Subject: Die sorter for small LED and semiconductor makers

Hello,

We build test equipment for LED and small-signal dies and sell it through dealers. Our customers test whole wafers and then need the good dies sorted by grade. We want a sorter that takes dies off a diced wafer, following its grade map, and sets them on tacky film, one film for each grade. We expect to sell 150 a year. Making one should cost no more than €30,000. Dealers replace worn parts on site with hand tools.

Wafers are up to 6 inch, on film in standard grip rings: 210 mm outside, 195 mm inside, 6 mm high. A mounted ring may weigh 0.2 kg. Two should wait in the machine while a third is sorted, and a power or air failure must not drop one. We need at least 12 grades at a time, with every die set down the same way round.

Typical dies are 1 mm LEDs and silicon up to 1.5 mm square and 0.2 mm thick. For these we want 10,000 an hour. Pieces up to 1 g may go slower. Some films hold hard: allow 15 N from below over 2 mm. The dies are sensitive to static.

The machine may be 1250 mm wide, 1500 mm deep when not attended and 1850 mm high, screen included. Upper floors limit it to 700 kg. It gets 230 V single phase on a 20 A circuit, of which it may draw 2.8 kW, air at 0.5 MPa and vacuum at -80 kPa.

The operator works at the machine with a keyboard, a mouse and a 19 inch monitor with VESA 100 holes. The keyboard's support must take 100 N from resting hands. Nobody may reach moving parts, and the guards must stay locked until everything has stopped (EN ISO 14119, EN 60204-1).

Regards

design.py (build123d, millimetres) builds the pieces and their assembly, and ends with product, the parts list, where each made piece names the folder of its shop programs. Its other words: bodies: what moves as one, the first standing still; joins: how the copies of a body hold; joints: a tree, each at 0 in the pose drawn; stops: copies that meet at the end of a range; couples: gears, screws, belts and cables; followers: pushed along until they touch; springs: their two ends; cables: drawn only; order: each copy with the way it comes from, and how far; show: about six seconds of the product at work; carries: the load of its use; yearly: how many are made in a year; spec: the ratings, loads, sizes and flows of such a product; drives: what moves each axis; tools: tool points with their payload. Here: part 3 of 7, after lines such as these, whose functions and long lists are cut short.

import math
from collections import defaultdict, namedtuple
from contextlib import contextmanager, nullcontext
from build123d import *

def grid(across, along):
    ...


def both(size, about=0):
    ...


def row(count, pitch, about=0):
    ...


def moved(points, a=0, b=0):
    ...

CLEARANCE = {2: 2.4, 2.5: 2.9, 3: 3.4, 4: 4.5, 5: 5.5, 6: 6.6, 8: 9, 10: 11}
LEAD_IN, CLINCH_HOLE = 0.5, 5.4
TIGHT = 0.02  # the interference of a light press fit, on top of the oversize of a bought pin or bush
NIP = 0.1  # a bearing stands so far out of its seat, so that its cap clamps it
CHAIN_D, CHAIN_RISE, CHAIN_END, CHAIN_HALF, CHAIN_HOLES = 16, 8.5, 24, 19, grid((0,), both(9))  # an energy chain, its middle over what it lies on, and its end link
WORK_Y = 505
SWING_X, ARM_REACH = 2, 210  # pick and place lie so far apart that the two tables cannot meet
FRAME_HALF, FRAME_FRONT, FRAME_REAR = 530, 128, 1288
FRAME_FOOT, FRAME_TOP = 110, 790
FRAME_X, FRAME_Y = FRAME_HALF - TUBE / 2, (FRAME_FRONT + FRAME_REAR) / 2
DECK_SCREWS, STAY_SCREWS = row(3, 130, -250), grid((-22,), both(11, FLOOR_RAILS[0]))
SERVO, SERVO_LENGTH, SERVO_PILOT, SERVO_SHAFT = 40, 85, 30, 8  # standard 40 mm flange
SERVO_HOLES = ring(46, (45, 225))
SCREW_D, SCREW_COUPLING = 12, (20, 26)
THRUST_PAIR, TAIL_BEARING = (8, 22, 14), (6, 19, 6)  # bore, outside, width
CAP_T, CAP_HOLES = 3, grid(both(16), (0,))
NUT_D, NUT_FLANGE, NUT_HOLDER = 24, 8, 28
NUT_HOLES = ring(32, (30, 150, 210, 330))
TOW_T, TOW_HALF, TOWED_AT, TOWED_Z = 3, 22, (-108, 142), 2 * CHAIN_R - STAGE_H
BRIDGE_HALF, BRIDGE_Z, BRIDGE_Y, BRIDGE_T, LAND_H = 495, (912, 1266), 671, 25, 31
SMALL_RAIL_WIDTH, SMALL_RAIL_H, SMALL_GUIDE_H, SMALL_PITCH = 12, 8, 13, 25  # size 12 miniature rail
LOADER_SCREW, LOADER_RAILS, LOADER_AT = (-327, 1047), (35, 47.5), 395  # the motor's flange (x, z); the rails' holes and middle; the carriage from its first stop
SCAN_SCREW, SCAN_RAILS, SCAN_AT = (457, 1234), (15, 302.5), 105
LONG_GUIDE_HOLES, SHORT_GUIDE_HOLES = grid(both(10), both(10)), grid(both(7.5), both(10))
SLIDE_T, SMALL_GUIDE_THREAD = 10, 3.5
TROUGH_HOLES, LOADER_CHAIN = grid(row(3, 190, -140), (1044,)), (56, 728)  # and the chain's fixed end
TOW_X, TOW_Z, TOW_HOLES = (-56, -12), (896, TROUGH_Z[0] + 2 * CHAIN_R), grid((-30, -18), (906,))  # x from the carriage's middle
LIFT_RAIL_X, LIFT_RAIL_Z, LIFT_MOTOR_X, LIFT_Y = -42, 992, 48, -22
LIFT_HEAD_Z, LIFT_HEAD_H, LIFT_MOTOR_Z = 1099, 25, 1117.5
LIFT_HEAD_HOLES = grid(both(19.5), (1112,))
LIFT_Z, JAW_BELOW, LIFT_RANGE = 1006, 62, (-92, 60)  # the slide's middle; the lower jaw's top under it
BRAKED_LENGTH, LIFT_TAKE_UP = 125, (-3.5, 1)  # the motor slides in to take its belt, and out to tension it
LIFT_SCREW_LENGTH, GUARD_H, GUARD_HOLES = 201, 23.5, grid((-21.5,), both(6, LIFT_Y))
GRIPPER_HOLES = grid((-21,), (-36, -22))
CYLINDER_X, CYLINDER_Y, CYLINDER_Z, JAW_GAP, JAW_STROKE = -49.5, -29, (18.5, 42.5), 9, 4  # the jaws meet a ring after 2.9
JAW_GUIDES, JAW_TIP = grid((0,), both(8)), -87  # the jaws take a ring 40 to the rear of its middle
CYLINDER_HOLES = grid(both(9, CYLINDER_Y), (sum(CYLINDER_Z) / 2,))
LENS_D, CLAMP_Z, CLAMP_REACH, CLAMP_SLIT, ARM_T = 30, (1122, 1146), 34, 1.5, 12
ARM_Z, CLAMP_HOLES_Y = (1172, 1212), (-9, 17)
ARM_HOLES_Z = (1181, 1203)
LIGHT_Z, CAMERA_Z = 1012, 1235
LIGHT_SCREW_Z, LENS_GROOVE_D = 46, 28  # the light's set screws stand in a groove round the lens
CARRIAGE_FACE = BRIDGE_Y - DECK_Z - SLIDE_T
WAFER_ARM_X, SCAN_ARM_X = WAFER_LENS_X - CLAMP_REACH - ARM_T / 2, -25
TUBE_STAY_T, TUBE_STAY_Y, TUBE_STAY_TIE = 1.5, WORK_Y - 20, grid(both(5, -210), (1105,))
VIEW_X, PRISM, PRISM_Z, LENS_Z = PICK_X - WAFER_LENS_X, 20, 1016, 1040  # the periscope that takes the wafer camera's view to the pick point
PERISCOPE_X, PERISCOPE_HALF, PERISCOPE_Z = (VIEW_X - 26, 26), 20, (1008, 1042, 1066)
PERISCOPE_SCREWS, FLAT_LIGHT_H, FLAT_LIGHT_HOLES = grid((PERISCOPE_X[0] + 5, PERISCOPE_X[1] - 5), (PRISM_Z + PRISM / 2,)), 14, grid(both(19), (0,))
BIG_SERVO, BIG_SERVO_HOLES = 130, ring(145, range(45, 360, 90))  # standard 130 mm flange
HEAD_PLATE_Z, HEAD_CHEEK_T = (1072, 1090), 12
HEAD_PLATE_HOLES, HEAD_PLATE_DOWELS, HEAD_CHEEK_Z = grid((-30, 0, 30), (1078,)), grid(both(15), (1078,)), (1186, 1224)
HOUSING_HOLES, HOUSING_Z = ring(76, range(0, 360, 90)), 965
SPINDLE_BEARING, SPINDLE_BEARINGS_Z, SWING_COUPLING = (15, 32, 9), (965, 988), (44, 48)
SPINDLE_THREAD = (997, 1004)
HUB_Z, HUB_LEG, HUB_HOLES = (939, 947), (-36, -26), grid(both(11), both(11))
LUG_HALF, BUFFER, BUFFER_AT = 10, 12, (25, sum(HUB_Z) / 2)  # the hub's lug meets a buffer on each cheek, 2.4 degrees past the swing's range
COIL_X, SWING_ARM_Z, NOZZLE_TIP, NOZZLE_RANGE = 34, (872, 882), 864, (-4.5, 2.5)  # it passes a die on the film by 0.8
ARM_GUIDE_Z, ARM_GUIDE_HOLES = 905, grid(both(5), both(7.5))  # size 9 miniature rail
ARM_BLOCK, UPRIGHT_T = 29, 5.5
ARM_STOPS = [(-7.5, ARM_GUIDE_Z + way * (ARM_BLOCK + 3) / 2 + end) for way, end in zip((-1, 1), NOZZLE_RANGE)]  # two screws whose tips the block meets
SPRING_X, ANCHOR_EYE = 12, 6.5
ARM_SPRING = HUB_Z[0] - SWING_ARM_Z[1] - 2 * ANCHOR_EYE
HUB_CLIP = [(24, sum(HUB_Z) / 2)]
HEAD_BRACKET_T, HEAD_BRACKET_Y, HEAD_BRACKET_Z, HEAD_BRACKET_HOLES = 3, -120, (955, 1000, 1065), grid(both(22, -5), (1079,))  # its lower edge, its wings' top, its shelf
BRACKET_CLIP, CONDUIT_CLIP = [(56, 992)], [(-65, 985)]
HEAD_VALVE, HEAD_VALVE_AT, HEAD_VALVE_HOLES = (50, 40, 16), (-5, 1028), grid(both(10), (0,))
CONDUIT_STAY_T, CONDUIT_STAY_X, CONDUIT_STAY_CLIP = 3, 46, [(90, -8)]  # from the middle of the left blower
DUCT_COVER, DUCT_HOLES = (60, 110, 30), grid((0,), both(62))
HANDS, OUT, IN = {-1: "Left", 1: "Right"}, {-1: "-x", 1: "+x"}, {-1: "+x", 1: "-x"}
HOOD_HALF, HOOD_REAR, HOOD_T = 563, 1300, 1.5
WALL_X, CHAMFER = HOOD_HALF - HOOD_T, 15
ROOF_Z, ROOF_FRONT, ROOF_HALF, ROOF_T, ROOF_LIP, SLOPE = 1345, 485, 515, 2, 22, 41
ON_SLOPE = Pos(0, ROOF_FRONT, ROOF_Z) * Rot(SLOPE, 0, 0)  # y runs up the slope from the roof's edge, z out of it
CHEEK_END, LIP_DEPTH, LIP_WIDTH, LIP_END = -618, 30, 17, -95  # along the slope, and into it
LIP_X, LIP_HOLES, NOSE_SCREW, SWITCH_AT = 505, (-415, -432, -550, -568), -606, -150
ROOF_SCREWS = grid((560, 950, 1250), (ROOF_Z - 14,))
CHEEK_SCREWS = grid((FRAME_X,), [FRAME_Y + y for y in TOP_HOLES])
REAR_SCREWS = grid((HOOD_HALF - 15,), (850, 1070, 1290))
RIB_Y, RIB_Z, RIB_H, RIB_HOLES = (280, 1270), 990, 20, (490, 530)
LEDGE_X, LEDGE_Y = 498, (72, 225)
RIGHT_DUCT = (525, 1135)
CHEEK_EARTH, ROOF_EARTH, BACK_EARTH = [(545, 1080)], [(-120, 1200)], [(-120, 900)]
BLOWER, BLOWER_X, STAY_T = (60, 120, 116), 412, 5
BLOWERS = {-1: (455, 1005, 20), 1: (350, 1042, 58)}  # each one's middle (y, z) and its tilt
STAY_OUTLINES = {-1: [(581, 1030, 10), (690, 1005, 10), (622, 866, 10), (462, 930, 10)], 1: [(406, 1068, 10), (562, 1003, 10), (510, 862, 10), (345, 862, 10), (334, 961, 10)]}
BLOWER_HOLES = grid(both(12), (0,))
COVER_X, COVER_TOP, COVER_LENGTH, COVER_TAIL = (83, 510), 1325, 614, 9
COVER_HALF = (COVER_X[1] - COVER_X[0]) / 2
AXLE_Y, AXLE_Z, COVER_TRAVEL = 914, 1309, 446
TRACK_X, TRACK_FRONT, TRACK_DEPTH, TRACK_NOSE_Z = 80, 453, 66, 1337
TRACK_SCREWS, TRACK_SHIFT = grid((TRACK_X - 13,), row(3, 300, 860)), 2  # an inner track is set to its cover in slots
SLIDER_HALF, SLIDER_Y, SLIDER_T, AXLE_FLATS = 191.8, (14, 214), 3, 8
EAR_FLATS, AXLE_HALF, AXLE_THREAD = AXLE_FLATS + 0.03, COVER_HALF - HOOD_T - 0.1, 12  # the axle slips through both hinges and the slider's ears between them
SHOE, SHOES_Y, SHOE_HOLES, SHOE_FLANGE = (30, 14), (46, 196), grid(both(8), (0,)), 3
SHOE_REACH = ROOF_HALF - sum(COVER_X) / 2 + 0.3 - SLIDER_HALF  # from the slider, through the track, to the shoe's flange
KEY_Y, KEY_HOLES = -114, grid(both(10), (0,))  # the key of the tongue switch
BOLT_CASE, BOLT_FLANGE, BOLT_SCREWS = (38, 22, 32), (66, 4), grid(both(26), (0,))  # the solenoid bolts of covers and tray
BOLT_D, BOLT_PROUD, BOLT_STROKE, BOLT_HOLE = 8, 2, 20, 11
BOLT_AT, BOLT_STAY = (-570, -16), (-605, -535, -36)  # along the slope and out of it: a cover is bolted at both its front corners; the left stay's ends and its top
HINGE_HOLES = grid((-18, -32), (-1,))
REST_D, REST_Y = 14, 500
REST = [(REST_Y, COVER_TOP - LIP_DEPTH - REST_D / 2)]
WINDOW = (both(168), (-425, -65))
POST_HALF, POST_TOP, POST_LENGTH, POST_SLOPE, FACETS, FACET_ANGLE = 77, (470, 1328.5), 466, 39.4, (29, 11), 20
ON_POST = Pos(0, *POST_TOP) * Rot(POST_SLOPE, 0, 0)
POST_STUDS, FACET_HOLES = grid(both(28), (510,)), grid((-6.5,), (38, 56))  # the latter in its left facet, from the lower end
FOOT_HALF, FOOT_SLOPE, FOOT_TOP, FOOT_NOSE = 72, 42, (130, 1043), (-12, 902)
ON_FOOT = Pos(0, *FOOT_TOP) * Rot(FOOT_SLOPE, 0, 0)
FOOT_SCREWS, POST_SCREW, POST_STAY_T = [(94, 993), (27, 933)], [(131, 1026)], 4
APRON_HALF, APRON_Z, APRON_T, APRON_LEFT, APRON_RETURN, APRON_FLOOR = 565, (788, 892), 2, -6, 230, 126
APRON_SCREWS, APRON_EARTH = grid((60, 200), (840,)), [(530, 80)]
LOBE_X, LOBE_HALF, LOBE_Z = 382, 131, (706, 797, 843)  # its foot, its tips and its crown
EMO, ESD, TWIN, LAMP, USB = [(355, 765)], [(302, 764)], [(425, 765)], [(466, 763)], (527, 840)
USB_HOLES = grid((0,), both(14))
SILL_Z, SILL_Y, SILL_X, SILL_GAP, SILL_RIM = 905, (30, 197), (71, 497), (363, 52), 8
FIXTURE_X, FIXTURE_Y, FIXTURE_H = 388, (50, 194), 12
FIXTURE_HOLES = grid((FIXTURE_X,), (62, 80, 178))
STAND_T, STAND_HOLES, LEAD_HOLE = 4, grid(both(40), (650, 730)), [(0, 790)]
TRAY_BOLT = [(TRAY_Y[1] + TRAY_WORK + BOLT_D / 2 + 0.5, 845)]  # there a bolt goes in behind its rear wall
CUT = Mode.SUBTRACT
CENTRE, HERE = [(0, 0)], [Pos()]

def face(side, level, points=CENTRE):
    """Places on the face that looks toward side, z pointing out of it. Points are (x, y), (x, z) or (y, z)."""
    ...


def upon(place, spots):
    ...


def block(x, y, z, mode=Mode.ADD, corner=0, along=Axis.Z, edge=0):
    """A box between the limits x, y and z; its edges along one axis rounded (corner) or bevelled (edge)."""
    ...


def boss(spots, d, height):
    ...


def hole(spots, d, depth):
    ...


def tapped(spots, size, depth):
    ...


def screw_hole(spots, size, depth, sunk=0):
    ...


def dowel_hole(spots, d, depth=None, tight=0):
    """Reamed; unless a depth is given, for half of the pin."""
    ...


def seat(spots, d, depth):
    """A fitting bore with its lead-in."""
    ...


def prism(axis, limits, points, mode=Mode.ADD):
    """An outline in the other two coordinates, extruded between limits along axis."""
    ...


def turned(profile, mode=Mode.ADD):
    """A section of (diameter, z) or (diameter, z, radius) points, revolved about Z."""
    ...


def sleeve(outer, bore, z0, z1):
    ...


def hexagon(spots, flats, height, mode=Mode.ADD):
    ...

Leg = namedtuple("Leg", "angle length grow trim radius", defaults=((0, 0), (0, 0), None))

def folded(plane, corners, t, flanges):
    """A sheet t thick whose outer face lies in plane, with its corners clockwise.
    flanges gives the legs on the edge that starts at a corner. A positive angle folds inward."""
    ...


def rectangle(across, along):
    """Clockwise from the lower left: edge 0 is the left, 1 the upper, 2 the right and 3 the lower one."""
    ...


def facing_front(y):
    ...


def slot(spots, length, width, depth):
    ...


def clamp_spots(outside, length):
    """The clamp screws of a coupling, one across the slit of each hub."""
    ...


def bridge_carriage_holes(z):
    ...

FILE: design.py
# ---------------------------------------------------------------- the loader
def make_loader_carriage():
    with BuildPart() as carriage:
        prism("y", (0, SLIDE_T), [(-56, 893), (-56, 1124), (28, 1124), (28, 935), (-14, 893)])
        bridge_carriage_holes(LOADER_SCREW[1])
        tapped(face("-y", 0, grid((LIFT_RAIL_X,), row(8, SMALL_PITCH, LIFT_RAIL_Z))), 3, SLIDE_T)
        tapped(face("-y", 0, LIFT_HEAD_HOLES), 4, SLIDE_T)
        screw_hole(face("-y", 0, TOW_HOLES), 4, SLIDE_T, sunk=4.5)
    return carriage.part


def tow_point():
    return TOW_X[0] + CHAIN_END / 2, LOADER_CHAIN[1] - CARRIAGE_FACE


def make_tow_arm():
    """Reaches from the back of the carriage, under the bridge, to the energy chain's moving end; the leads pass beside its riser."""
    (low, top), riser = TOW_Z, BRIDGE_Y + BRIDGE_T + 4 - CARRIAGE_FACE
    with BuildPart() as arm:
        folded(Plane.XY.offset(low), rectangle(TOW_X, (SLIDE_T + TOW_T, riser)), TOW_T, {1: [Leg(-90, top - low, trim=(0, 17)), (90, 49)], 3: [(-90, 17)]})
        tapped(face("-y", SLIDE_T, TOW_HOLES), 4, TOW_T)
        tapped(face("+z", top, moved(CHAIN_HOLES, *tow_point())), 4, TOW_T)
    return arm.part


def lift_motor_slots(points, width):
    slot(face("+z", LIFT_HEAD_Z + LIFT_HEAD_H, moved(points, LIFT_MOTOR_X + sum(LIFT_TAKE_UP) / 2, LIFT_Y)), width + LIFT_TAKE_UP[1] - LIFT_TAKE_UP[0], width, LIFT_HEAD_H)


def lift_head_blank():
    low, top, screw = LIFT_HEAD_Z + NIP, LIFT_HEAD_Z + LIFT_HEAD_H, [(0, LIFT_Y)]
    with BuildPart() as head:
        block((-27, LIFT_MOTOR_X + 25), (2 * LIFT_Y, 0), (low, top), edge=2)
        block((LIFT_MOTOR_X - 24, 80), (-50, 5), (LIFT_HEAD_Z, LIFT_MOTOR_Z), CUT)
        seat(face("-z", low, screw), THRUST_PAIR[1], THRUST_PAIR[2] - NIP)
        hole(face("+z", top, screw), 18, LIFT_HEAD_H)
        lift_motor_slots(CENTRE, SERVO_PILOT + 0.2)
        tapped(face("-z", low, moved(CAP_HOLES, *screw[0])), 3, 8)
        tapped(face("+z", top, GUARD_HOLES), 3, 7)
        screw_hole(face("-y", 2 * LIFT_Y, LIFT_HEAD_HOLES), 4, -2 * LIFT_Y, sunk=13)
    return head.part


def make_lift_head():
    """Carries the lift's screw and, beside it in slots, its motor."""
    blank = lift_head_blank()
    with BuildPart() as head:
        add(blank)
        lift_motor_slots(SERVO_HOLES, CLEARANCE[4])
    return head.part


def make_belt_guard():
    with BuildPart() as guard:
        block((-27, LIFT_MOTOR_X + 18), both(18, LIFT_Y), (0, GUARD_H), corner=6)
        slot(face("-z", 0, [(LIFT_MOTOR_X / 2, LIFT_Y)]), LIFT_MOTOR_X + 30, 30, GUARD_H - 2.5)
        block((LIFT_MOTOR_X - 26, LIFT_MOTOR_X + 18), both(18, LIFT_Y), (0, 5.5), CUT)  # over the motor's nuts
        screw_hole(face("+z", GUARD_H, GUARD_HOLES), 3, GUARD_H, sunk=3.5)
    return guard.part


def make_lift_screw():
    """From its shoulder, pointing along z."""
    with BuildPart() as screw:
        turned([(0, -44), (5, -44), (6, -43.5), (6, -21), (8, -21), (8, 0), (SCREW_D, 0), (SCREW_D, LIFT_SCREW_LENGTH - 1), (SCREW_D - 2, LIFT_SCREW_LENGTH), (0, LIFT_SCREW_LENGTH)])
        tapped(face("+z", LIFT_SCREW_LENGTH), 5, 10)
    return screw.part


def lift_guide_holes():
    return [(LIFT_RAIL_X + b, a) for a, b in SHORT_GUIDE_HOLES]


def make_lift_slide():
    half = NUT_HOLDER / 2
    with BuildPart() as slide:
        prism("z", both(half), [(-57, -SMALL_GUIDE_H), (-26, -SMALL_GUIDE_H, 5.5), (-20, -6), (20, -6), (20, -38), (14, -43), (-57, -43)])
        seat(face("+z", half, [(0, LIFT_Y)]), NUT_D, NUT_HOLDER)
        tapped(face("+z", half, moved(NUT_HOLES, 0, LIFT_Y)), 4, 11)
        screw_hole(face("-y", -43, lift_guide_holes()), 3, 43 - SMALL_GUIDE_H, sunk=21)
        tapped(face("-z", -half, GRIPPER_HOLES), 4, 11)
    return slide.part


def make_gripper_body():
    """Its toe is the lower jaw, whose top is at z = 0. The jaws take a grip ring's whole width, and hold 0.34 N m with 45 N;
    a ring of 0.2 kg takes 0.19 at rest, and 0.27 when the lift starts it at 4 m/s2."""
    top = JAW_BELOW - NUT_HOLDER / 2
    with BuildPart() as body:
        prism("y", both(14, CYLINDER_Y), [(JAW_TIP, -3), (JAW_TIP, -0.6), (JAW_TIP + 1, 0), (-37, 0, 5.5), (-37, top), (-14, top), (-14, top - 6), (-30, top - 6, 5.5), (-30, -3)])
        screw_hole(face("-z", top - 6, GRIPPER_HOLES), 4, 6)
        screw_hole(face("+x", -30, CYLINDER_HOLES), 3, 7)
    return body.part


def make_jaw_cylinder():
    with BuildPart() as cylinder:
        block(both(12.5), both(12.5), (0, CYLINDER_Z[1] - CYLINDER_Z[0]), corner=2)
        hole(face("-z", 0), 6.1, 18)
        hole(face("-z", 0, JAW_GUIDES), 5.05, 22)
        tapped(face("+x", 12.5, [(y - CYLINDER_Y, z - CYLINDER_Z[0]) for y, z in CYLINDER_HOLES]), 3, 6)
        boss(face("-x", -12.5, [(0, 17)]), 8, 1.5)  # air port
    return cylinder.part


def make_jaw_rod():
    """The piston rod and two guide rods, on one end plate."""
    with BuildPart() as rod:
        block(both(6), both(12), (-3.5, -0.5), corner=2)
        boss(face("+z", -0.5), 6, 17.5)
        boss(face("+z", -0.5, JAW_GUIDES), 5, 22)
        tapped(face("-z", -3.5, JAW_GUIDES), 3, 7)
    return rod.part


def make_upper_jaw():
    tip = JAW_TIP - CYLINDER_X
    with BuildPart() as jaw:
        prism("y", both(14), [(tip, 0.6), (tip, 3), (-16, 3, 10), (-10, 6), (6, 6), (6, 0), (tip + 1, 0)])
        screw_hole(face("-z", 0, JAW_GUIDES), 3, 6, sunk=3.2)
    return jaw.part


# ---------------------------------------------------------------- cameras
def make_camera_carriage():
    with BuildPart() as carriage:
        block((-34, 24), (0, SLIDE_T), (1127, 1259), edge=3, along=Axis.Y)
        bridge_carriage_holes(SCAN_SCREW[1])
        screw_hole(face("+y", SLIDE_T, grid((SCAN_ARM_X,), ARM_HOLES_Z)), 5, SLIDE_T, sunk=5.5)
    return carriage.part


def make_camera_spacer():
    with BuildPart() as spacer:
        block(both(10), (CARRIAGE_FACE, BRIDGE_Y), ARM_Z)
        screw_hole(face("-y", CARRIAGE_FACE, grid((0,), ARM_HOLES_Z)), 5, BRIDGE_Y - CARRIAGE_FACE)
    return spacer.part


def make_camera_arm():
    """Reaches over the loader's way; y is 0 at the lens."""
    rear, middle = CARRIAGE_FACE - WORK_Y, sum(CLAMP_Z) / 2
    with BuildPart() as arm:
        prism("x", both(ARM_T / 2), [(-18, CLAMP_Z[0] - 4, 3), (-18, 1160, 10), (30, ARM_Z[1], 10), (rear, ARM_Z[1]), (rear, ARM_Z[0]), (50, ARM_Z[0], 10), (26, CLAMP_Z[0] - 4, 3)])
        screw_hole(face("+x", ARM_T / 2, grid(CLAMP_HOLES_Y, (middle,))), 4, ARM_T)
        hole(face("+x", ARM_T / 2, [(22, 1180), (48, 1193), (72, 1192)]), 11, ARM_T)
        tapped(face("+y", rear, grid((0,), ARM_HOLES_Z)), 5, 14)
    return arm.part

def clamp_blank():
    half = (CLAMP_Z[1] - CLAMP_Z[0]) / 2
    with BuildPart() as clamp:
        prism("z", both(half), [(-30, -12), (-30, 12), (-16, 22), (CLAMP_REACH, 22), (CLAMP_REACH, -22), (-16, -22)])
        seat(face("+z", half), LENS_D, 2 * half)
        screw_hole(face("-y", -22, [(-22, 0)]), 4, 22, sunk=12)
        tapped(face("+y", 22, [(-22, 0)]), 4, 22)
        tapped(face("+x", CLAMP_REACH, grid(CLAMP_HOLES_Y, (0,))), 4, 12)
    return clamp.part


def make_lens_clamp():
    """Slit on its free side, and drawn shut by one screw."""
    blank = clamp_blank()
    with BuildPart() as clamp:
        add(blank)
        block((-30, 0), both(CLAMP_SLIT / 2), both(20), CUT)
    return clamp.part


def make_zoom_lens():
    with BuildPart() as lens:
        turned([(0, LENS_Z + 2), (22, LENS_Z + 2), (22, LENS_Z), (LENS_D - 0.02, LENS_Z), (LENS_D - 0.02, 1164), (37, 1164), (37, 1166), (34, 1166), (34, 1178), (37, 1178), (37, 1186), (42, 1188), (42, 1216), (37, 1218), (33, 1224),
                (33, CAMERA_Z), (25.4, CAMERA_Z), (25.4, CAMERA_Z + 4), (0, CAMERA_Z + 4)])
        low, high = both(2.1, LIGHT_Z + LIGHT_SCREW_Z)
        turned([(LENS_GROOVE_D, low), (LENS_D, low), (LENS_D, high), (LENS_GROOVE_D, high)], CUT)
    return lens.part


def make_camera():
    with BuildPart() as camera:
        block(both(14.5), both(14.5), (0, 42), corner=2)
        hole(face("-z", 0), 25.4, 6)
        block(both(7), (14.5, 19), (24, 36))
    return camera.part


def light_screws(radius):
    """Two set screws, a quarter of a turn apart, press the light's collar against the lens."""
    return [Rot(0, 0, angle) * face("-y", -radius, [(0, LIGHT_SCREW_Z)])[0] for angle in both(45)]


def make_ring_light():
    with BuildPart() as light:
        turned([(50, 0), (62, 0), (62, 30), (44, 34), (44, 56), (LENS_D, 56), (LENS_D, 18)])
        block((28, 38), both(12), (4, 28), corner=2)
        tapped(light_screws(22), 4, 8)
    return light.part


def periscope_set_screws(x, y):
    """They stand in the lens's groove. Turning the periscope on the lens moves the view along y."""
    at = [(0, LIGHT_Z + LIGHT_SCREW_Z)]
    return face("+x", x, at) + face("+y", y, at)


def make_periscope_body():
    """Hangs on the wafer camera's lens; its two prisms are cemented to the back of its pocket."""
    (left, right), half, (low, step, top) = PERISCOPE_X, PERISCOPE_HALF, PERISCOPE_Z
    with BuildPart() as body:
        prism("y", both(half), [(left, low), (left, step), (-22, step, 5.5), (-22, top), (right, top), (right, low)])
        block((VIEW_X - PRISM / 2 - 6, PRISM / 2 + 6), (-half, PRISM / 2), (PRISM_Z - 0.1, PRISM_Z + PRISM + 0.1), CUT, corner=5.5, along=Axis.Y)
        seat(face("+z", top), LENS_D, top - LENS_Z + 0.5)
        hole(face("+z", top), 18, top - PRISM_Z - PRISM)
        hole(face("-z", low, [(VIEW_X, 0)]), 18, PRISM_Z - low)
        tapped(face("-z", low, moved(FLAT_LIGHT_HOLES, VIEW_X)), 3, PRISM_Z - low)
        tapped(face("-y", -half, PERISCOPE_SCREWS), 3, 8)
        for spot, depth in zip(periscope_set_screws(right, half), (right, half)):
            tapped([spot], 4, depth)
    return body.part


def make_periscope_cover():
    with BuildPart() as cover:
        block(PERISCOPE_X, (-1.5, 0), PERISCOPE_Z[:2], corner=2, along=Axis.Y)
        screw_hole(face("-y", -1.5, PERISCOPE_SCREWS), 3, 1.5)
    return cover.part


def make_prism():
    """It turns a view from above toward -x."""
    half = PRISM / 2
    with BuildPart() as glass:
        prism("y", both(half), [(-half, -half), (-half, half), (half, half)])
    return glass.part


def make_flat_light():
    with BuildPart() as light:
        turned([(22, 0), (50, 0), (50, -FLAT_LIGHT_H), (30, -FLAT_LIGHT_H), (22, -4)])
        screw_hole(face("-z", -FLAT_LIGHT_H, FLAT_LIGHT_HOLES), 3, FLAT_LIGHT_H, sunk=3)
    return light.part


# ---------------------------------------------------------------- the head
def make_swing_motor():
    """Hangs shaft down; z is 0 at its flange."""
    with BuildPart() as motor:
        half = both(BIG_SERVO / 2 - 0.5)
        block(half, half, (0, 12), corner=8)
        block(half, half, (12, 125), edge=37)
        boss([Pos(0, 0, 125)], 84, 46)
        boss([Pos(0, 0, -6)], 109.98, 6)
        for z, reach in ((105, 64), (150, 41)):  # power and encoder sockets
            boss(face("+y", reach, [(0, z)]), 26, 22)
        screw_hole(face("+z", 12, BIG_SERVO_HOLES), 8, 12)
        hole(face("-z", -6), 22.1, 66)
    return motor.part


def make_swing_shaft():
    with BuildPart() as shaft:
        turned([(0, -58), (20, -58), (22, -57), (22, 59.9), (0, 59.9)])
    return shaft.part


def make_head_plate():
    low, top = HEAD_PLATE_Z
    with BuildPart() as plate:
        block(both(BIG_SERVO / 2), both(BIG_SERVO / 2), HEAD_PLATE_Z, edge=3)
        seat(face("+z", top), 110, 6.5)
        seat(face("-z", low), 54, top - low)
        tapped(face("+z", top, BIG_SERVO_HOLES), 8, top - low)
        tapped(face("-z", low, HOUSING_HOLES), 5, top - low - 6.5)
        tapped(face("-y", -BIG_SERVO / 2, HEAD_BRACKET_HOLES), 4, 10)
        for side, x in (("+x", BIG_SERVO / 2), ("-x", -BIG_SERVO / 2)):
            tapped(face(side, x, HEAD_PLATE_HOLES), 5, 13)
            dowel_hole(face(side, x, HEAD_PLATE_DOWELS), 5, tight=TIGHT)
    return plate.part


def make_head_cheek():
    """Reaches from the bridge over the loader's way and down to the head plate; its leg carries a buffer of the swing."""
    rear, (front, level) = BRIDGE_Y - WORK_Y, BUFFER_AT
    with BuildPart() as cheek:
        prism("x", both(HEAD_CHEEK_T / 2), [(-45, 1068, 5), (-45, 1110, 20), (45, 1240, 20), (rear, 1240), (rear, 1170), (62, 1170, 12), (62, 1068), (52, level - 12, 5), (front, level - 12, 5), (front, 1068, 10)])
        prism("x", both(HEAD_CHEEK_T / 2), [(-18, 1104, 9), (38, 1185, 9), (38, 1104, 9)], CUT)
        screw_hole(face("+x", HEAD_CHEEK_T / 2, HEAD_PLATE_HOLES), 5, HEAD_CHEEK_T)
        dowel_hole(face("+x", HEAD_CHEEK_T / 2, HEAD_PLATE_DOWELS), 5, HEAD_CHEEK_T)
        tapped(face("+y", rear, grid((0,), HEAD_CHEEK_Z)), 6, 18)
        dowel_hole(face("+y", rear, [(0, sum(HEAD_CHEEK_Z) / 2)]), 5, tight=TIGHT)
        tapped(face("-y", front, [(0, level)]), 4, 13)
    return cheek.part


def make_swing_buffer():
    with BuildPart() as buffer:
        turned([(0, -10), (3.2, -10), (4, -9.5), (4, 0), (BUFFER, 0), (BUFFER, BUFFER, 2), (0, BUFFER)])
    return buffer.part


def make_spindle_housing():
    low, (lower, upper), seat_d, width, plate = HOUSING_Z, SPINDLE_BEARINGS_Z, SPINDLE_BEARING[1] - TIGHT, SPINDLE_BEARING[2], HEAD_PLATE_Z[0]
    with BuildPart() as housing:
        turned([(seat_d + 1, low), (50, low), (60, low + 25), (60, plate - 8), (90, plate - 8), (90, plate), (53.98, plate), (53.98, plate + 3.5), (53, plate + 4), (48, plate + 4), (48, upper + width),
                (seat_d + 1, upper + width), (seat_d, upper + width - 0.5), (seat_d, upper), (28, upper), (28, lower + width), (seat_d, lower + width), (seat_d, low + 0.5)])
        screw_hole(face("+z", plate, HOUSING_HOLES), 5, 8)
        hole(upon(Pos(0, 0, 1008), [s * Pos(0, 0, 25) for s in clamp_spots(*SWING_COUPLING)]), 10, 25)  # for the key of the coupling
    return housing.part


def make_spindle():
    z, low, (root, top) = HUB_Z[1], HOUSING_Z, SPINDLE_THREAD
    with BuildPart() as spindle:
        turned([(0, z - 4), (9, z - 4), (9.98, z - 3.5), (9.98, z), (42, z), (42, z + 8), (20, z + 8), (20, low), (15, low), (15, root - 2), (13.4, root - 2), (13.4, root), (15, root), (15, top - 0.5), (14, top),
                (14, 1029.5), (13, 1030), (0, 1030)])
        tapped(face("+z", z + 8, HUB_HOLES), 4, 8)
    return spindle.part


def make_swing_hub():
    (low, top), (rear, seat_x) = HUB_Z, HUB_LEG
    with BuildPart() as hub:
        prism("y", both(17), [(rear, 878), (rear, top), (COIL_X + 12, top), (COIL_X + 12, low), (seat_x, low, 5.5), (seat_x, 878)])
        block((COIL_X + 12, BIG_SERVO / 2 + HEAD_CHEEK_T), both(LUG_HALF), HUB_Z)
        seat(face("+z", top), 10, top - low)
        screw_hole(face("+z", top, HUB_HOLES), 4, top - low)
        screw_hole(face("+z", top, [(COIL_X, 0)]), 4, top - low)
        tapped(face("-x", rear, grid((0,), row(3, 20, ARM_GUIDE_Z))), 3, seat_x - rear)
        tapped(face("-x", rear, [(13.5, 926)]), 2.5, seat_x - rear)
        tapped(face("-x", rear, ARM_STOPS), 3, seat_x - rear)
        tapped(face("+z", top, [(SPRING_X, 0)]), 3, top - low)
        tapped(face("+y", 17, HUB_CLIP), 3, 9)
    return hub.part


def make_swing_arm():
    """A tapered, drilled blade on an upright that is screwed to the guide block. The nozzle's tube is tied along it, through the holes."""
    (low, top), root = SWING_ARM_Z, HUB_LEG[1] + 10
    with BuildPart() as arm:
        prism("z", SWING_ARM_Z, [(root, -11), (root, 11), (0, 11), (COIL_X + 12, 7), (ARM_REACH + 6, 3.5), (ARM_REACH + 6, -3.5), (COIL_X + 12, -7), (0, -11)])
        block((root, root + UPRIGHT_T), both(11), (low, ARM_GUIDE_Z + 10))
        tapped(face("+z", top, [(SPRING_X, 0)]), 3, top - low)
        for d, places_x in ((11, [1]), (8.5, [21, *row(4, 11, 66.5)]), (7.5, row(3, 10, 104)), (6.5, row(4, 9, 137)), (5.5, row(3, 8, 167)), (4.5, row(3, 7, 190))):
            hole(face("+z", top, grid(places_x, (0,))), d, top - low)
        screw_hole(face("-z", low, [(COIL_X, 0)]), 3, top - low, sunk=3)
        hole(face("+z", top, [(ARM_REACH, 0)]), 3.5, top - low)
        tapped(face("+x", ARM_REACH + 6, [(0, low + 4)]), 3, 6)
        screw_hole(face("+x", root + UPRIGHT_T, [(b, ARM_GUIDE_Z + a) for a, b in ARM_GUIDE_HOLES]), 3, UPRIGHT_T)
    return arm.part


def make_spring_anchor():
    with BuildPart() as anchor:
        turned([(0, -6), (2.4, -6), (3, -5.6), (3, ANCHOR_EYE + 1.5), (0, ANCHOR_EYE + 1.5)])
        hexagon(HERE, 5, 2)
        hole(face("+y", 2, [(0, ANCHOR_EYE)]), 1.2, 4)
    return anchor.part


def make_arm_spring():
    """Pulls with 1.5 to 2 N against the arm's 1, and so lifts the nozzle clear when the coil is off."""
    return sleeve(5, 4.2, 0, ARM_SPRING)


def make_coil_magnet():
    with BuildPart() as magnet:
        turned([(4, 0), (22, 0), (22, -42), (17.2, -42), (17.2, -14), (0, -14), (0, -6), (4, -6)])
    return magnet.part


def make_voice_coil():
    with BuildPart() as coil:
        turned([(3, 0), (12, 0), (12, 6), (17, 8), (17, 38), (15, 38), (15, 9), (0, 9), (0, 6), (3, 6)])
    return coil.part


def make_lift_encoder():
    with BuildPart() as reader:
        block((0, 4), (10.6, 17), (906, 930))
        block((0, 15), (11.8, 17), (900, 912))
        screw_hole(face("+x", 4, [(13.5, 926)]), 2.5, 4)
    return reader.part


def make_lift_scale():
    with BuildPart() as strip:
        block((0, 4), (0, 0.3), (895, 915))
    return strip.part


def make_nozzle():
    """Its set screw lets it be set for height, and changed to suit the die. At -80 kPa its bore holds 16 mN: 1 g at rest, and a die 1.5 square
    at the swing's top speed; larger dies are swung more slowly."""
    with BuildPart() as nozzle:
        turned([(0.5, 0), (0.8, 0), (3.5, 6), (3.5, 19), (2.6, 19), (2.6, 22), (3.2, 22), (2.4, 25), (1.6, 25), (1.6, 6)])
    return nozzle.part


def make_head_bracket():
    """Hangs from the head plate, behind the post and 50 over the arm's tube. It holds the fixed end of the arm's loop, the conduit's mouth and the nozzle's valves"""
    (low, wings, top), t, left, right = HEAD_BRACKET_Z, HEAD_BRACKET_T, *both(35, HEAD_VALVE_AT[0])
    web = [(-80, low, 5), (-80, wings, 5), (left, wings), (left, top), (right, top), (right, wings), (72, wings, 5), (72, low, 5)]
    with BuildPart() as bracket:
        folded(facing_front(HEAD_BRACKET_Y), web, t, {3: [(90, -BIG_SERVO / 2 - t - HEAD_BRACKET_Y), (-90, 24)]})
        screw_hole(face("+y", -BIG_SERVO / 2, HEAD_BRACKET_HOLES), 4, t)
        tapped(face("-y", HEAD_BRACKET_Y, CONDUIT_CLIP), 4, t)
        tapped(face("-y", HEAD_BRACKET_Y, BRACKET_CLIP + moved(HEAD_VALVE_HOLES, *HEAD_VALVE_AT)), 3, t)
    return bracket.part


def make_head_valve():
    """Vacuum comes in at its left and air at its right; the nozzle's tube leaves below. That tube holds 2 ml, which it empties in 12 ms, or blows clear with a throttled puff."""
    width, height, depth = HEAD_VALVE
    with BuildPart() as valve:
        block(both(width / 2), both(height / 2), (0, depth), corner=2)
        for side, x in (("-x", -width / 2), ("+x", width / 2)):
            boss(face(side, x, [(0, depth / 2)]), 9, 8)
        boss(face("-y", -height / 2, [(width / 2 - 7, depth / 2)]), 9, 8)
        boss(face("+y", height / 2, [(width / 2 - 7, depth / 2)]), 7, 9)  # the throttle
        screw_hole(face("+z", depth, HEAD_VALVE_HOLES), 3, depth)
    return valve.part


def make_tube_stay():
    """Under the screws of the wafer camera's clamp; the head's vacuum tube is tied to its back."""
    x, middle, t = WAFER_ARM_X - ARM_T / 2, sum(CLAMP_Z) / 2, TUBE_STAY_T
    outline = [(x, middle + 7), (x, middle - 7), (x - 6, middle - 7), (-191, 1111), (-191, 1084), (-264, 1084), (-264, 1092), (-225, 1092), (-225, middle + 7)]
    with BuildPart() as stay:
        folded(facing_front(TUBE_STAY_Y), outline, t, {0: [(90, 44)]})
        screw_hole(face("+x", x, grid([WORK_Y + y for y in CLAMP_HOLES_Y], (middle,))), 4, t)
        screw_hole(face("-y", TUBE_STAY_Y, TUBE_STAY_TIE), 3, t)
    return stay.part


def make_conduit_stay():
    """On the back of the left blower: it holds the head's conduit half way, clear of the arm and the wafer"""
    t, back = CONDUIT_STAY_T, BLOWER[1] / 2
    with BuildPart() as stay:
        folded(facing_front(back), rectangle((-22, CONDUIT_STAY_X), (-18, 12)), t, {2: [(90, 42)]})
        screw_hole(face("-y", back, BLOWER_HOLES), 4, t)
        tapped(face("+x", CONDUIT_STAY_X, CONDUIT_STAY_CLIP), 4, t)
    return stay.part


def make_duct_cover():
    """A hat that guides a loom; z is 0 at its feet. Zinc, yellow passivated."""
    width, length, height = DUCT_COVER
    with BuildPart() as cover:
        folded(Plane.XY.offset(height), rectangle(both(width / 2), both(length / 2)), 1.5, {k: [(90, height - 1.5), (-90, 14)] for k in (1, 3)})
        screw_hole(face("+z", 1.5, DUCT_HOLES), 4, 1.5)
    return cover.part


# ---------------------------------------------------------------- the hood
def on_slope(along, out=0):
    spot = (ON_SLOPE * Pos(0, along, out)).position
    return spot.Y, spot.Z


def lip_spots(s, along, level=-LIP_DEPTH):
    return upon(ON_SLOPE, face("+z", level, grid((s * LIP_X,), along)))


def handed(points, s):
    return [(s * a, b) for a, b in points]


def cheek(s):
    """Its top and its slope are bevelled, and the slope has a sunk lip for the cover. The seams are welded."""
    bevel, face_width = CHAMFER * math.sqrt(2), HOOD_HALF - CHAMFER - ROOF_HALF
    mitre = CHAMFER * math.tan(math.radians(SLOPE / 2))
    toe = on_slope(CHEEK_END, -CHAMFER)
    side = [(5, FRAME_TOP), (5, APRON_Z[1] - 20), (toe[0], APRON_Z[1] - 20), toe, (ROOF_FRONT + mitre, ROOF_Z - CHAMFER), (HOOD_REAR, ROOF_Z - CHAMFER), (HOOD_REAR, FRAME_TOP),
            (FRAME_FRONT - 20, FRAME_TOP)]
    with BuildPart() as piece:
        folded(Plane.YZ.offset(HOOD_HALF), side, HOOD_T, {
            3: [(45, bevel, (0, mitre)), (45, face_width), Leg(90, LIP_DEPTH, trim=(0, 13)), Leg(-90, LIP_WIDTH, trim=(0, -LIP_END - 13))],
            4: [(45, bevel, (mitre, 0)), (45, face_width), Leg(90, 24, trim=(11, 0))],
            5: [Leg(90, 28, trim=(14, 0))], 6: [(90, HOOD_HALF - FRAME_X + 9)]})
        hole(lip_spots(1, [*LIP_HOLES, *both(15, SWITCH_AT), NOSE_SCREW]), 3.4, HOOD_T)
        bolt_holes(outer_bolt(1), HOOD_T)
        screw_hole(face("-z", FRAME_TOP, CHEEK_SCREWS), 5, HOOD_T)
        hole(face("-z", FRAME_TOP, CHEEK_EARTH), 4, HOOD_T)
        hole(face("-x", ROOF_HALF, ROOF_SCREWS) + face("+y", HOOD_REAR, REAR_SCREWS) + face("+x", HOOD_HALF, APRON_SCREWS), CLINCH_HOLE, HOOD_T)
        if s > 0:
            hole(face("+x", HOOD_HALF, moved(DUCT_HOLES, *RIGHT_DUCT)), 4, HOOD_T)
        else:
            mirror(about=Plane.YZ, mode=Mode.REPLACE)
    return piece.part


def make_right_cheek():
    return cheek(1)


def make_left_cheek():
    return cheek(-1)


def cheek_nose(s):
    """Closes the cheek's foot with a round toe; its tongue is screwed under the lip."""
    end, low, under = CHEEK_END - 1.4, APRON_Z[1] + 0.3, -LIP_DEPTH - HOOD_T
    tip = on_slope((-3 - ROOF_FRONT) / math.cos(math.radians(SLOPE)))
    with BuildPart() as nose:
        prism("x", (ROOF_HALF - LIP_WIDTH + 1, HOOD_HALF), [(-3, low), (*tip, 24), on_slope(end), on_slope(end, -45), (on_slope(end, -45)[0], low)])
        chamfer([e for e in nose.faces().sort_by(Axis.X)[-1].edges() if e.center().Y < on_slope(end)[0] - 0.1 and e.center().Z > low + 0.1], CHAMFER - 2)
        block((HOOD_HALF - 5, HOOD_HALF), (on_slope(CHEEK_END, -CHAMFER)[0] - 0.5, 60), (low, 930), CUT)
        prism("x", (ROOF_HALF - LIP_WIDTH, ROOF_HALF), [on_slope(along, out) for along, out in rectangle((end - 60, end), (-LIP_DEPTH - 0.5, 5))], CUT)  # the lip runs on to its foot
        prism("x", (ROOF_HALF - LIP_WIDTH + 1, ROOF_HALF - 3), [on_slope(end - 1, under), on_slope(end + 22, under), on_slope(end + 22, under - 9), on_slope(end - 1, -45)])
        hole(lip_spots(1, [NOSE_SCREW], under), 2.2, 9)
        if s < 0:
            mirror(about=Plane.YZ, mode=Mode.REPLACE)
    return nose.part


def make_right_nose():
    return cheek_nose(1)


def make_left_nose():
    return cheek_nose(-1)


def make_tapping_screw():
    with BuildPart() as screw:
        turned([(0, -9.5), (0.6, -9.5), (2.9, -7.2), (2.9, 0), (5.5, 0), (5.5, 2.4, 1.2), (0, 2.4)])
    return screw.part


def make_wall_rib():
    """A hat section along y whose brims lie at z = 0."""
    with BuildPart() as rib:
        folded(Plane.XY.offset(RIB_H), rectangle(both(18), RIB_Y), HOOD_T, {k: [(90, RIB_H - HOOD_T), (-90, 14)] for k in (0, 2)})
        hole(face("+z", RIB_H, grid((0,), RIB_HOLES)), CLINCH_HOLE, HOOD_T)
    return rib.part


def make_side_ledge():
    with BuildPart() as ledge:
        folded(Plane.XY.offset(HOOD_T), rectangle((LEDGE_X + HOOD_T, WALL_X - HOOD_T), both((LEDGE_Y[1] - LEDGE_Y[0]) / 2)), HOOD_T, {0: [(-90, 24)], 2: [(-90, 14)]})
    return ledge.part


def track_holes(side, x):
    """The slot that a slider's shoes run in, and the hole of the rest under the open cover."""
    length = COVER_TRAVEL + SHOES_Y[1] - SHOES_Y[0] + SHOE[0]
    slot(face(side, x, [(AXLE_Y - COVER_TRAVEL / 2 + sum(SHOES_Y) / 2, AXLE_Z)]), length, SHOE[1] + 0.4, ROOF_T)
    hole(face(side, x, REST), 4, ROOF_T)


def track_end():
    """A track's front, which reaches under the slope."""
    return [(TRACK_FRONT, ROOF_Z - TRACK_DEPTH), (TRACK_FRONT, 1314), (ROOF_FRONT - 2, TRACK_NOSE_Z), (ROOF_FRONT + 5, TRACK_NOSE_Z)]


def make_roof():
    """Its side flanges are the covers' outer tracks."""
    with BuildPart() as roof:
        folded(Plane.XY.offset(ROOF_Z), rectangle(both(ROOF_HALF), (ROOF_FRONT, HOOD_REAR)), ROOF_T,
               {0: [(90, TRACK_DEPTH)], 1: [(90, 22)], 2: [(90, TRACK_DEPTH)], 3: [(SLOPE, ROOF_LIP)]})
        for s, side in ((1, "+x"), (-1, "-x")):
            prism("x", sorted((s * (ROOF_HALF - ROOF_T), s * ROOF_HALF)), [*track_end(), (ROOF_FRONT + 5, ROOF_Z - TRACK_DEPTH)])
            track_holes(side, s * ROOF_HALF)
            screw_hole(face(side, s * ROOF_HALF, ROOF_SCREWS), 4, ROOF_T)
            slot(face("+z", ROOF_Z, handed(TRACK_SCREWS, s)), CLEARANCE[4] + 2 * TRACK_SHIFT, CLEARANCE[4], ROOF_T)
        hole(face("+z", ROOF_Z, POST_STUDS + ROOF_EARTH), 4, ROOF_T)
        hole(face("+z", ROOF_Z, STAND_HOLES), CLINCH_HOLE, ROOF_T)
        hole(face("+z", ROOF_Z, LEAD_HOLE), 30, ROOF_T)  # for the monitor's leads
    return roof.part


def inner_track(s):
    top, low = ROOF_Z - ROOF_T, ROOF_Z - TRACK_DEPTH
    with BuildPart() as track:
        web = [*track_end(), (ROOF_FRONT + 45, TRACK_NOSE_Z), (ROOF_FRONT + 45, top), (1200, top), (1200, top - 25), (1160, low)]
        folded(Plane.YZ.offset(TRACK_X), web, ROOF_T, {5: [(90, 23)]})
        track_holes("+x", TRACK_X)
        hole(face("+z", top, TRACK_SCREWS), CLINCH_HOLE, ROOF_T)
        if s < 0:
            mirror(about=Plane.YZ, mode=Mode.REPLACE)
    return track.part


def make_right_track():
    return inner_track(1)


def make_left_track():
    return inner_track(-1)


def make_hood_back():
    """Vented."""
    half, top = HOOD_HALF, ROOF_Z
    with BuildPart() as back:
        prism("y", (0, HOOD_T), [(-half, FRAME_TOP), (-half, top - CHAMFER), (CHAMFER - half, top), (half - CHAMFER, top), (half, top - CHAMFER), (half, FRAME_TOP)])
        screw_hole(face("-y", 0, REAR_SCREWS + handed(REAR_SCREWS, -1)), 4, HOOD_T)
        hole(face("-y", 0, BACK_EARTH), 4, HOOD_T)
        slot(face("-y", 0, grid(row(5, 150), row(6, 14, 1200))), 110, 6, HOOD_T)
    return back.part


def grommet(d, t):
    with BuildPart() as piece:
        turned([(d - 6, -t - 2), (d + 1, -t - 2), (d + 2.5, -t), (d, -t), (d, 0), (d + 6, 0), (d + 6, 2), (d - 6, 2)])
    return piece.part


# ---------------------------------------------------------------- the bay covers
def make_bay_cover():
    """About the middle of its axle. Of aluminium, so that its two hinges hold twice its moment. Shut, its lip is within 10 of the apron, and a bolt stands in each side flange."""
    top, nose = COVER_TOP - AXLE_Z, 6
    bolt = (Rot(-SLOPE, 0, 0) * Pos(0, COVER_TRAVEL - AXLE_Y, -AXLE_Z) * outer_bolt(1)).position
    with BuildPart() as cover:
        folded(Plane.XY.offset(top), rectangle(both(COVER_HALF), (-COVER_LENGTH, COVER_TAIL)), HOOD_T, {0: [(90, LIP_DEPTH)], 2: [(90, LIP_DEPTH)], 3: [Leg(90, 22, radius=nose)]})
        block(*WINDOW, (top - HOOD_T, top), CUT, corner=15)
        hole(face("+x", COVER_HALF), 13, 2 * COVER_HALF)
        hole(face("+x", COVER_HALF, [(bolt.Y, bolt.Z)]), BOLT_HOLE, 2 * COVER_HALF)
        screw_hole(face("+x", COVER_HALF, HINGE_HOLES + moved(KEY_HOLES, KEY_Y)), 4, 2 * COVER_HALF)
    return cover.part


def make_cover_window():
    with BuildPart() as pane:
        block(both(WINDOW[0][1] + 15), (WINDOW[1][0] - 15, WINDOW[1][1] + 15), (-3, 0), corner=20)
    return pane.part


def make_cover_skirt():
    """Hangs under the left cover and stiffens its front. Shut, it stands behind the keyboard tray."""
    left, right, step = 14 - COVER_HALF, COVER_HALF - 3, COVER_HALF - 120
    with BuildPart() as skirt:
        folded(facing_front(0), [(left, -58), (left, 0), (right, 0), (right, -44), (step, -44), (step, -58)], HOOD_T, {1: [(90, 20)], 3: [(-90, 20)], 5: [(-90, 11)]})
    return skirt.part


def make_cover_axle():
    """Drawn hexagon bar, pushed in by hand. A washer on each end keeps it in the hinges, with 0.2 of end play."""
    with BuildPart() as axle:
        hexagon([Pos(0, 0, -AXLE_HALF)], AXLE_FLATS, 2 * AXLE_HALF)
        turned([(0, -AXLE_HALF), (7.4, -AXLE_HALF), (9.4, 1 - AXLE_HALF), (9.4, AXLE_HALF - 1), (7.4, AXLE_HALF), (0, AXLE_HALF)], Mode.INTERSECT)
        tapped(axle_ends(), 4, AXLE_THREAD)
    return axle.part


def axle_ends():
    return face("+z", AXLE_HALF) + face("-z", -AXLE_HALF)


def hinge_screws(s, x):
    return face(OUT[s], s * x, HINGE_HOLES)


def make_hinge_case():
    with BuildPart() as case:
        block(both(10), (-38, 9), both(10), corner=8, along=Axis.X)
        hole(face("+x", 10), 13.1, 20)
        tapped(hinge_screws(1, 10), 4, 20)
    return case.part


def make_hinge_core():
    with BuildPart() as core:
        boss(face("+x", -9.8), 13, 19.6)
        hexagon(face("+x", -10), EAR_FLATS, 20, CUT)
    return core.part


def slider_blank():
    top, low = COVER_TOP - AXLE_Z, -11
    with BuildPart() as slider:
        folded(Plane.XY.offset(top), rectangle(both(SLIDER_HALF), SLIDER_Y), SLIDER_T, {k: [(90, top - low)] for k in (0, 2)})
        block(both(SLIDER_HALF - 40), both(65, sum(SLIDER_Y) / 2), (0, top), CUT, corner=20)
        for s in HANDS:
            ear = [(low, low, 9), (low, top - 2 * SLIDER_T - 0.5, 9), (SLIDER_Y[0] + SLIDER_T, top - 2 * SLIDER_T - 0.5), (SLIDER_Y[0] + SLIDER_T, low)]
            prism("x", sorted((s * SLIDER_HALF, s * (SLIDER_HALF - SLIDER_T))), ear)
        hole(face("+x", SLIDER_HALF), 7.8, 2 * SLIDER_HALF)
        screw_hole(face("+x", SLIDER_HALF, [p for y in SHOES_Y for p in moved(SHOE_HOLES, y)]), 4, 2 * SLIDER_HALF)
    return slider.part


def make_cover_slider():
    """A channel from track to track, behind the cover. Its shoes bear over 180, so that a pull at the cover's very edge does not jam it."""
    blank = slider_blank()
    with BuildPart() as slider:
        add(blank)
        hexagon(face("+x", -SLIDER_HALF), EAR_FLATS, 2 * SLIDER_HALF, CUT)
    return slider.part


def make_cover_shoe():
    """Goes through the track's slot from outside, so that its flange keeps the slider in the tracks. z is 0 at the slider."""
    with BuildPart() as shoe:
        for grown, level, height in ((0, 0, SHOE_REACH), (2 * SHOE_FLANGE, SHOE_REACH, SHOE_FLANGE)):
            with BuildSketch(Plane.XY.offset(level)):
                SlotOverall(SHOE[0] + grown, SHOE[1] + grown)
            extrude(amount=height)
        tapped(face("-z", 0, SHOE_HOLES), 4, 16)
    return shoe.part


def make_cover_rest():
    with BuildPart() as rest:
        turned([(4, 0), (REST_D, 0), (REST_D, 11), (REST_D - 2, 12), (4, 12)])
    return rest.part


def make_cover_switch():
    with BuildPart() as switch:
        block((-24, 6), both(21), (-50, 0), corner=2)
        block((-18, -12), both(12), (-18, 0), CUT)  # for the key
        tapped(face("+z", 0, grid((0,), both(15))), 3, 8)
    return switch.part


def make_switch_key():
    """x is 0 at the inside of the cover's side flange."""
    with BuildPart() as key:
        block((-5, 0), both(16), both(9), corner=3, along=Axis.X)
        block((-19.5, 0), both(7), (7, 9))
        block((-19.5, -17.5), both(7), (-30, 9))
        tapped(face("+x", 0, KEY_HOLES), 4, 5)
    return key.part


def make_bolt_case():
    """z is 0 at the sheet that it stands on."""
    (length, width, depth), (flange, t) = BOLT_CASE, BOLT_FLANGE
    with BuildPart() as case:
        block(both(flange / 2), both(width / 2), (0, t), corner=3)
        block(both(length / 2), both(width / 2), (0, depth), corner=2)
        hole(face("-z", 0), BOLT_D + 0.1, depth - 2)
        tapped(face("-z", 0, BOLT_SCREWS), 4, t)
    return case.part


def make_guard_bolt():
    with BuildPart() as bolt:
        turned([(0, -BOLT_PROUD), (BOLT_D - 3, -BOLT_PROUD), (BOLT_D, 1.5 - BOLT_PROUD), (BOLT_D, BOLT_CASE[2] - 3), (0, BOLT_CASE[2] - 3)])
    return bolt.part


def outer_bolt(s):
    """Inside the cheek."""
    return upon(ON_SLOPE, face(OUT[s], s * (ROOF_HALF + HOOD_T), [BOLT_AT]))[0]


def inner_bolt(s):
    """Under the post's foot."""
    return upon(ON_SLOPE, face(IN[s], s * (FOOT_HALF - HOOD_T - POST_STAY_T), [BOLT_AT]))[0]


def tray_bolt():
    return face("-x", -LEDGE_X - 1 - APRON_T, TRAY_BOLT)[0] * Rot(0, 0, 90)


def bolt_holes(spot, t):
    hole([spot], BOLT_D + 1, t)
    screw_hole(upon(spot, face("+z", 0, BOLT_SCREWS)), 4, t)


# ---------------------------------------------------------------- the post
def make_post():
    """A raised middle that widens downward between two facets; its tab goes under the roof."""
    top, low = (POST_HALF - width * math.cos(math.radians(FACET_ANGLE)) for width in FACETS)
    tab = (ROOF_Z - ROOF_T - POST_TOP[1]) / math.sin(math.radians(POST_SLOPE))
    middle = [(-low, -POST_LENGTH), (-top, 0), (5 - top, 0), (5 - top, tab), (top - 5, tab), (top - 5, 0), (top, 0), (low, -POST_LENGTH)]
    with BuildPart() as post:
        folded(Plane(ON_POST), middle, HOOD_T, {0: [(FACET_ANGLE, FACETS[::-1]), (90 - FACET_ANGLE, 26)], 3: [(POST_SLOPE, 34)], 6: [(FACET_ANGLE, FACETS), (90 - FACET_ANGLE, 26)]})
        screw_hole(face("+x", POST_HALF + 1, POST_SCREW), 4, 2 * POST_HALF + 2)
        screw_hole(face("+z", ROOF_Z, POST_STUDS), 4, 5)
        facet = ON_POST * Pos(-low, -POST_LENGTH, 0) * Rot(0, 0, -math.degrees(math.atan((low - top) / POST_LENGTH))) * Rot(0, -FACET_ANGLE, 0)
        screw_hole(upon(facet, face("+z", 1, FACET_HOLES)), 3, HOOD_T + 2)
    return post.part


def make_post_foot():
    length = (FOOT_TOP[0] - FOOT_NOSE[0]) / math.cos(math.radians(FOOT_SLOPE))
    drop = FOOT_TOP[1] - length * math.sin(math.radians(FOOT_SLOPE)) - FOOT_NOSE[1]
    with BuildPart() as foot:
        folded(Plane(ON_FOOT), rectangle(both(FOOT_HALF), (-length, 0)), HOOD_T, {0: [Leg(90, 21, trim=(12, 0))], 2: [Leg(90, 21, trim=(0, 12))], 3: [Leg(90 - FOOT_SLOPE, drop, radius=4)]})
        hole(face("+x", FOOT_HALF, POST_SCREW), CLINCH_HOLE, 2 * FOOT_HALF)
        screw_hole(face("+x", FOOT_HALF, FOOT_SCREWS), 4, HOOD_T)
        notches = upon(ON_SLOPE, face("+x", FOOT_HALF, moved([(0, 0), *BOLT_SCREWS], BOLT_AT[0], BOLT_AT[1] - 5)))  # for the bolts and their screws
        slot([spot * Rot(0, 0, 90) for spot in notches], BOLT_HOLE + 10, BOLT_HOLE, 2 * FOOT_HALF)
    return foot.part


def make_post_tongue():
    """Carries the post's raised middle on down the foot."""
    with BuildPart() as tongue:
        prism("z", (0, HOOD_T), [(-55, -28), (55, -28), (46, -114, 12), (0, -120, 120), (-46, -114, 12)])
    return tongue.part


def make_post_stay():
    x = FOOT_HALF - HOOD_T
    with BuildPart() as stay:
        prism("x", (x - POST_STAY_T, x), [(8, APRON_Z[1]), (8, 926), (108, 1016), (130, 992, 8), (130, APRON_Z[1], 8)])
        tapped(face("+x", x, FOOT_SCREWS), 4, POST_STAY_T)
        bolt_holes(inner_bolt(1), POST_STAY_T)
    return stay.part

def make_bolt_stay():
    """Reaches from the post's stay over the bay guard, and carries the left cover's inner bolt"""
    x, (front, rear, top) = FOOT_HALF - HOOD_T - POST_STAY_T, BOLT_STAY
    with BuildPart() as stay:
        folded(Plane(ON_SLOPE * Pos(0, 0, top)), rectangle(both(x), (front, rear)), POST_STAY_T, {0: [(-90, BOLT_AT[1] - top + 12)]})
        bolt_holes(inner_bolt(-1), POST_STAY_T)
    return stay.part


# ---------------------------------------------------------------- apron and sill
def make_apron():
    with BuildPart() as apron:
        folded(facing_front(0), rectangle((APRON_LEFT, APRON_HALF), APRON_Z), APRON_T,
               {0: [(90, 30)], 1: [Leg(90, SILL_Y[0] + 3, radius=4)], 2: [(90, APRON_RETURN)], 3: [(90, APRON_FLOOR)]})
        block(both(4, USB[0]), (0, APRON_T), both(8, USB[1]), CUT, corner=1, along=Axis.Y)
        screw_hole(face("-y", 0, moved(USB_HOLES, *USB)), 3, APRON_T)
        screw_hole(face("+x", APRON_HALF, APRON_SCREWS), 4, APRON_T)
        hole(face("-z", APRON_Z[0], APRON_EARTH), 4, APRON_T)
    return apron.part


def make_bay_guard():
    """Under the post's foot: it shuts the tray's bay off from the bin table, and props the bolt stay"""
    def under_foot(y):
        return y, FOOT_TOP[1] - (FOOT_TOP[0] - y) * math.tan(math.radians(FOOT_SLOPE)) - 4

    low, (front, rear, top) = APRON_Z[0] + 6, BOLT_STAY
    seat_line = [on_slope(along, top - POST_STAY_T) for along in (front - 2, rear)]
    with BuildPart() as guard:
        prism("x", (APRON_LEFT - APRON_T, APRON_LEFT), [(0, low), under_foot(0), under_foot(28), *seat_line, (seat_line[1][0], low, 5)])
    return guard.part


def make_apron_end():
    """Left of the keyboard tray."""
    with BuildPart() as end:
        folded(facing_front(0), rectangle((-APRON_HALF, -LEDGE_X - 1), APRON_Z), APRON_T, {0: [(90, APRON_RETURN)], 3: [(90, APRON_FLOOR)]})
        screw_hole(face("-x", -APRON_HALF, APRON_SCREWS), 4, APRON_T)
    return end.part


def make_bay_wall():
    with BuildPart() as wall:
        block((-LEDGE_X - 1 - APRON_T, -LEDGE_X - 1), (APRON_T, LEDGE_Y[1]), (APRON_Z[0] + 8, APRON_Z[1] - 0.5))
        bolt_holes(tray_bolt(), APRON_T)
    return wall.part


def make_apron_stay():
    with BuildPart() as stay:
        prism("z", (0, 3), [(-34, 60, 5), (-34, 178, 5), (-8, 178, 5), (3, APRON_FLOOR), (3, 40, 3), (-14, 40)])
        screw_hole(face("+z", 3, STAY_SCREWS), 5, 3)
    return stay.part


def make_control_plate():
    low, tips, crown = LOBE_Z
    with BuildPart() as plate:
        with BuildSketch(facing_front(0)):
            with BuildLine():
                for z in (low, crown):
                    ThreePointArc((LOBE_X - LOBE_HALF, tips), (LOBE_X, z), (LOBE_X + LOBE_HALF, tips))
            make_face()
        extrude(amount=APRON_T)
        hole(face("-y", -APRON_T, EMO + TWIN), 22.3, APRON_T)
        hole(face("-y", -APRON_T, ESD + LAMP), 8.2, APRON_T)
    return plate.part


def make_control_skirt():
    """A rolled trough behind the control plate; its lowest line is the y axis."""
    radius, angle, straight = 137, 56, 21
    leg = radius * math.tan(math.radians(angle)) + straight
    tangent = Plane((0, 0, radius * (1 - 1 / math.cos(math.radians(angle)))), x_dir=(0, 1, 0), z_dir=(-math.sin(math.radians(angle)), 0, -math.cos(math.radians(angle))))
    with BuildPart() as skirt:
        folded(tangent, rectangle((0, 96), (-leg, 0)), HOOD_T, {1: [Leg(2 * angle, leg, radius=radius - HOOD_T)]})
    return skirt.part


def make_sill():
    (left, right), (front, rear), (gap_x, gap_y) = SILL_X, SILL_Y, SILL_GAP
    down, rim = [(90, SILL_Z - APRON_Z[1])], Leg(-90, SILL_RIM)
    with BuildPart() as sill:
        folded(Plane.XY.offset(SILL_Z), [(left, front), (left, gap_y), (gap_x, gap_y), (gap_x, rear), (right, rear), (right, front)], HOOD_T,
               {1: [rim._replace(trim=(0, SILL_RIM + 2))], 2: [rim._replace(trim=(SILL_RIM + 2, 0))], 3: down, 5: down})
        hole(face("+z", SILL_Z, FIXTURE_HOLES), CLINCH_HOLE, HOOD_T)
    return sill.part


def make_sill_fixture():
    """A rest for small tools, with a rubber pad in its pocket."""
    with BuildPart() as fixture:
        block(both(15, FIXTURE_X), FIXTURE_Y, (0, FIXTURE_H), edge=1.5)
        block(both(11, FIXTURE_X), (100, 146), (4, FIXTURE_H), CUT, corner=3.5)
        screw_hole(face("+z", FIXTURE_H, FIXTURE_HOLES), 4, FIXTURE_H, sunk=5)
    return fixture.part


def make_fixture_pad():
    with BuildPart() as pad:
        block(both(10.5), both(22.5), (0, 3), corner=3.5)
    return pad.part


# ---------------------------------------------------------------- blowers and monitor
def blower_stay(s):
    """A plate on the wall's rib, with an arm to the blower's front (left) or its back (right)."""
    y, z, tilt = BLOWERS[s]
    arm = [(Pos(0, y, z) * Rot(tilt, 0, 0) * Pos(0, s * (BLOWER[1] / 2 + STAY_T), s * v)).position for v in (15, -15)]
    with BuildPart() as stay:
        folded(Plane.YZ.offset(WALL_X - RIB_H), [(p.Y, p.Z) for p in arm] + STAY_OUTLINES[s], STAY_T, {0: [(90, WALL_X - RIB_H - BLOWER_X + 22)]})
        screw_hole(face("+x", WALL_X - RIB_H, grid(RIB_HOLES, (RIB_Z,))), 4, STAY_T)
        screw_hole(upon(Pos(BLOWER_X, y, z) * Rot(tilt, 0, 0), blower_screws(s, STAY_T)), 4, STAY_T)
        if s < 0:
            mirror(about=Plane.YZ, mode=Mode.REPLACE)
    return stay.part


def blower_screws(s, out=0):
    return face("+y" if s > 0 else "-y", s * (BLOWER[1] / 2 + out), BLOWER_HOLES)


def make_right_blower_stay():
    return blower_stay(1)


def make_left_blower_stay():
    return blower_stay(-1)
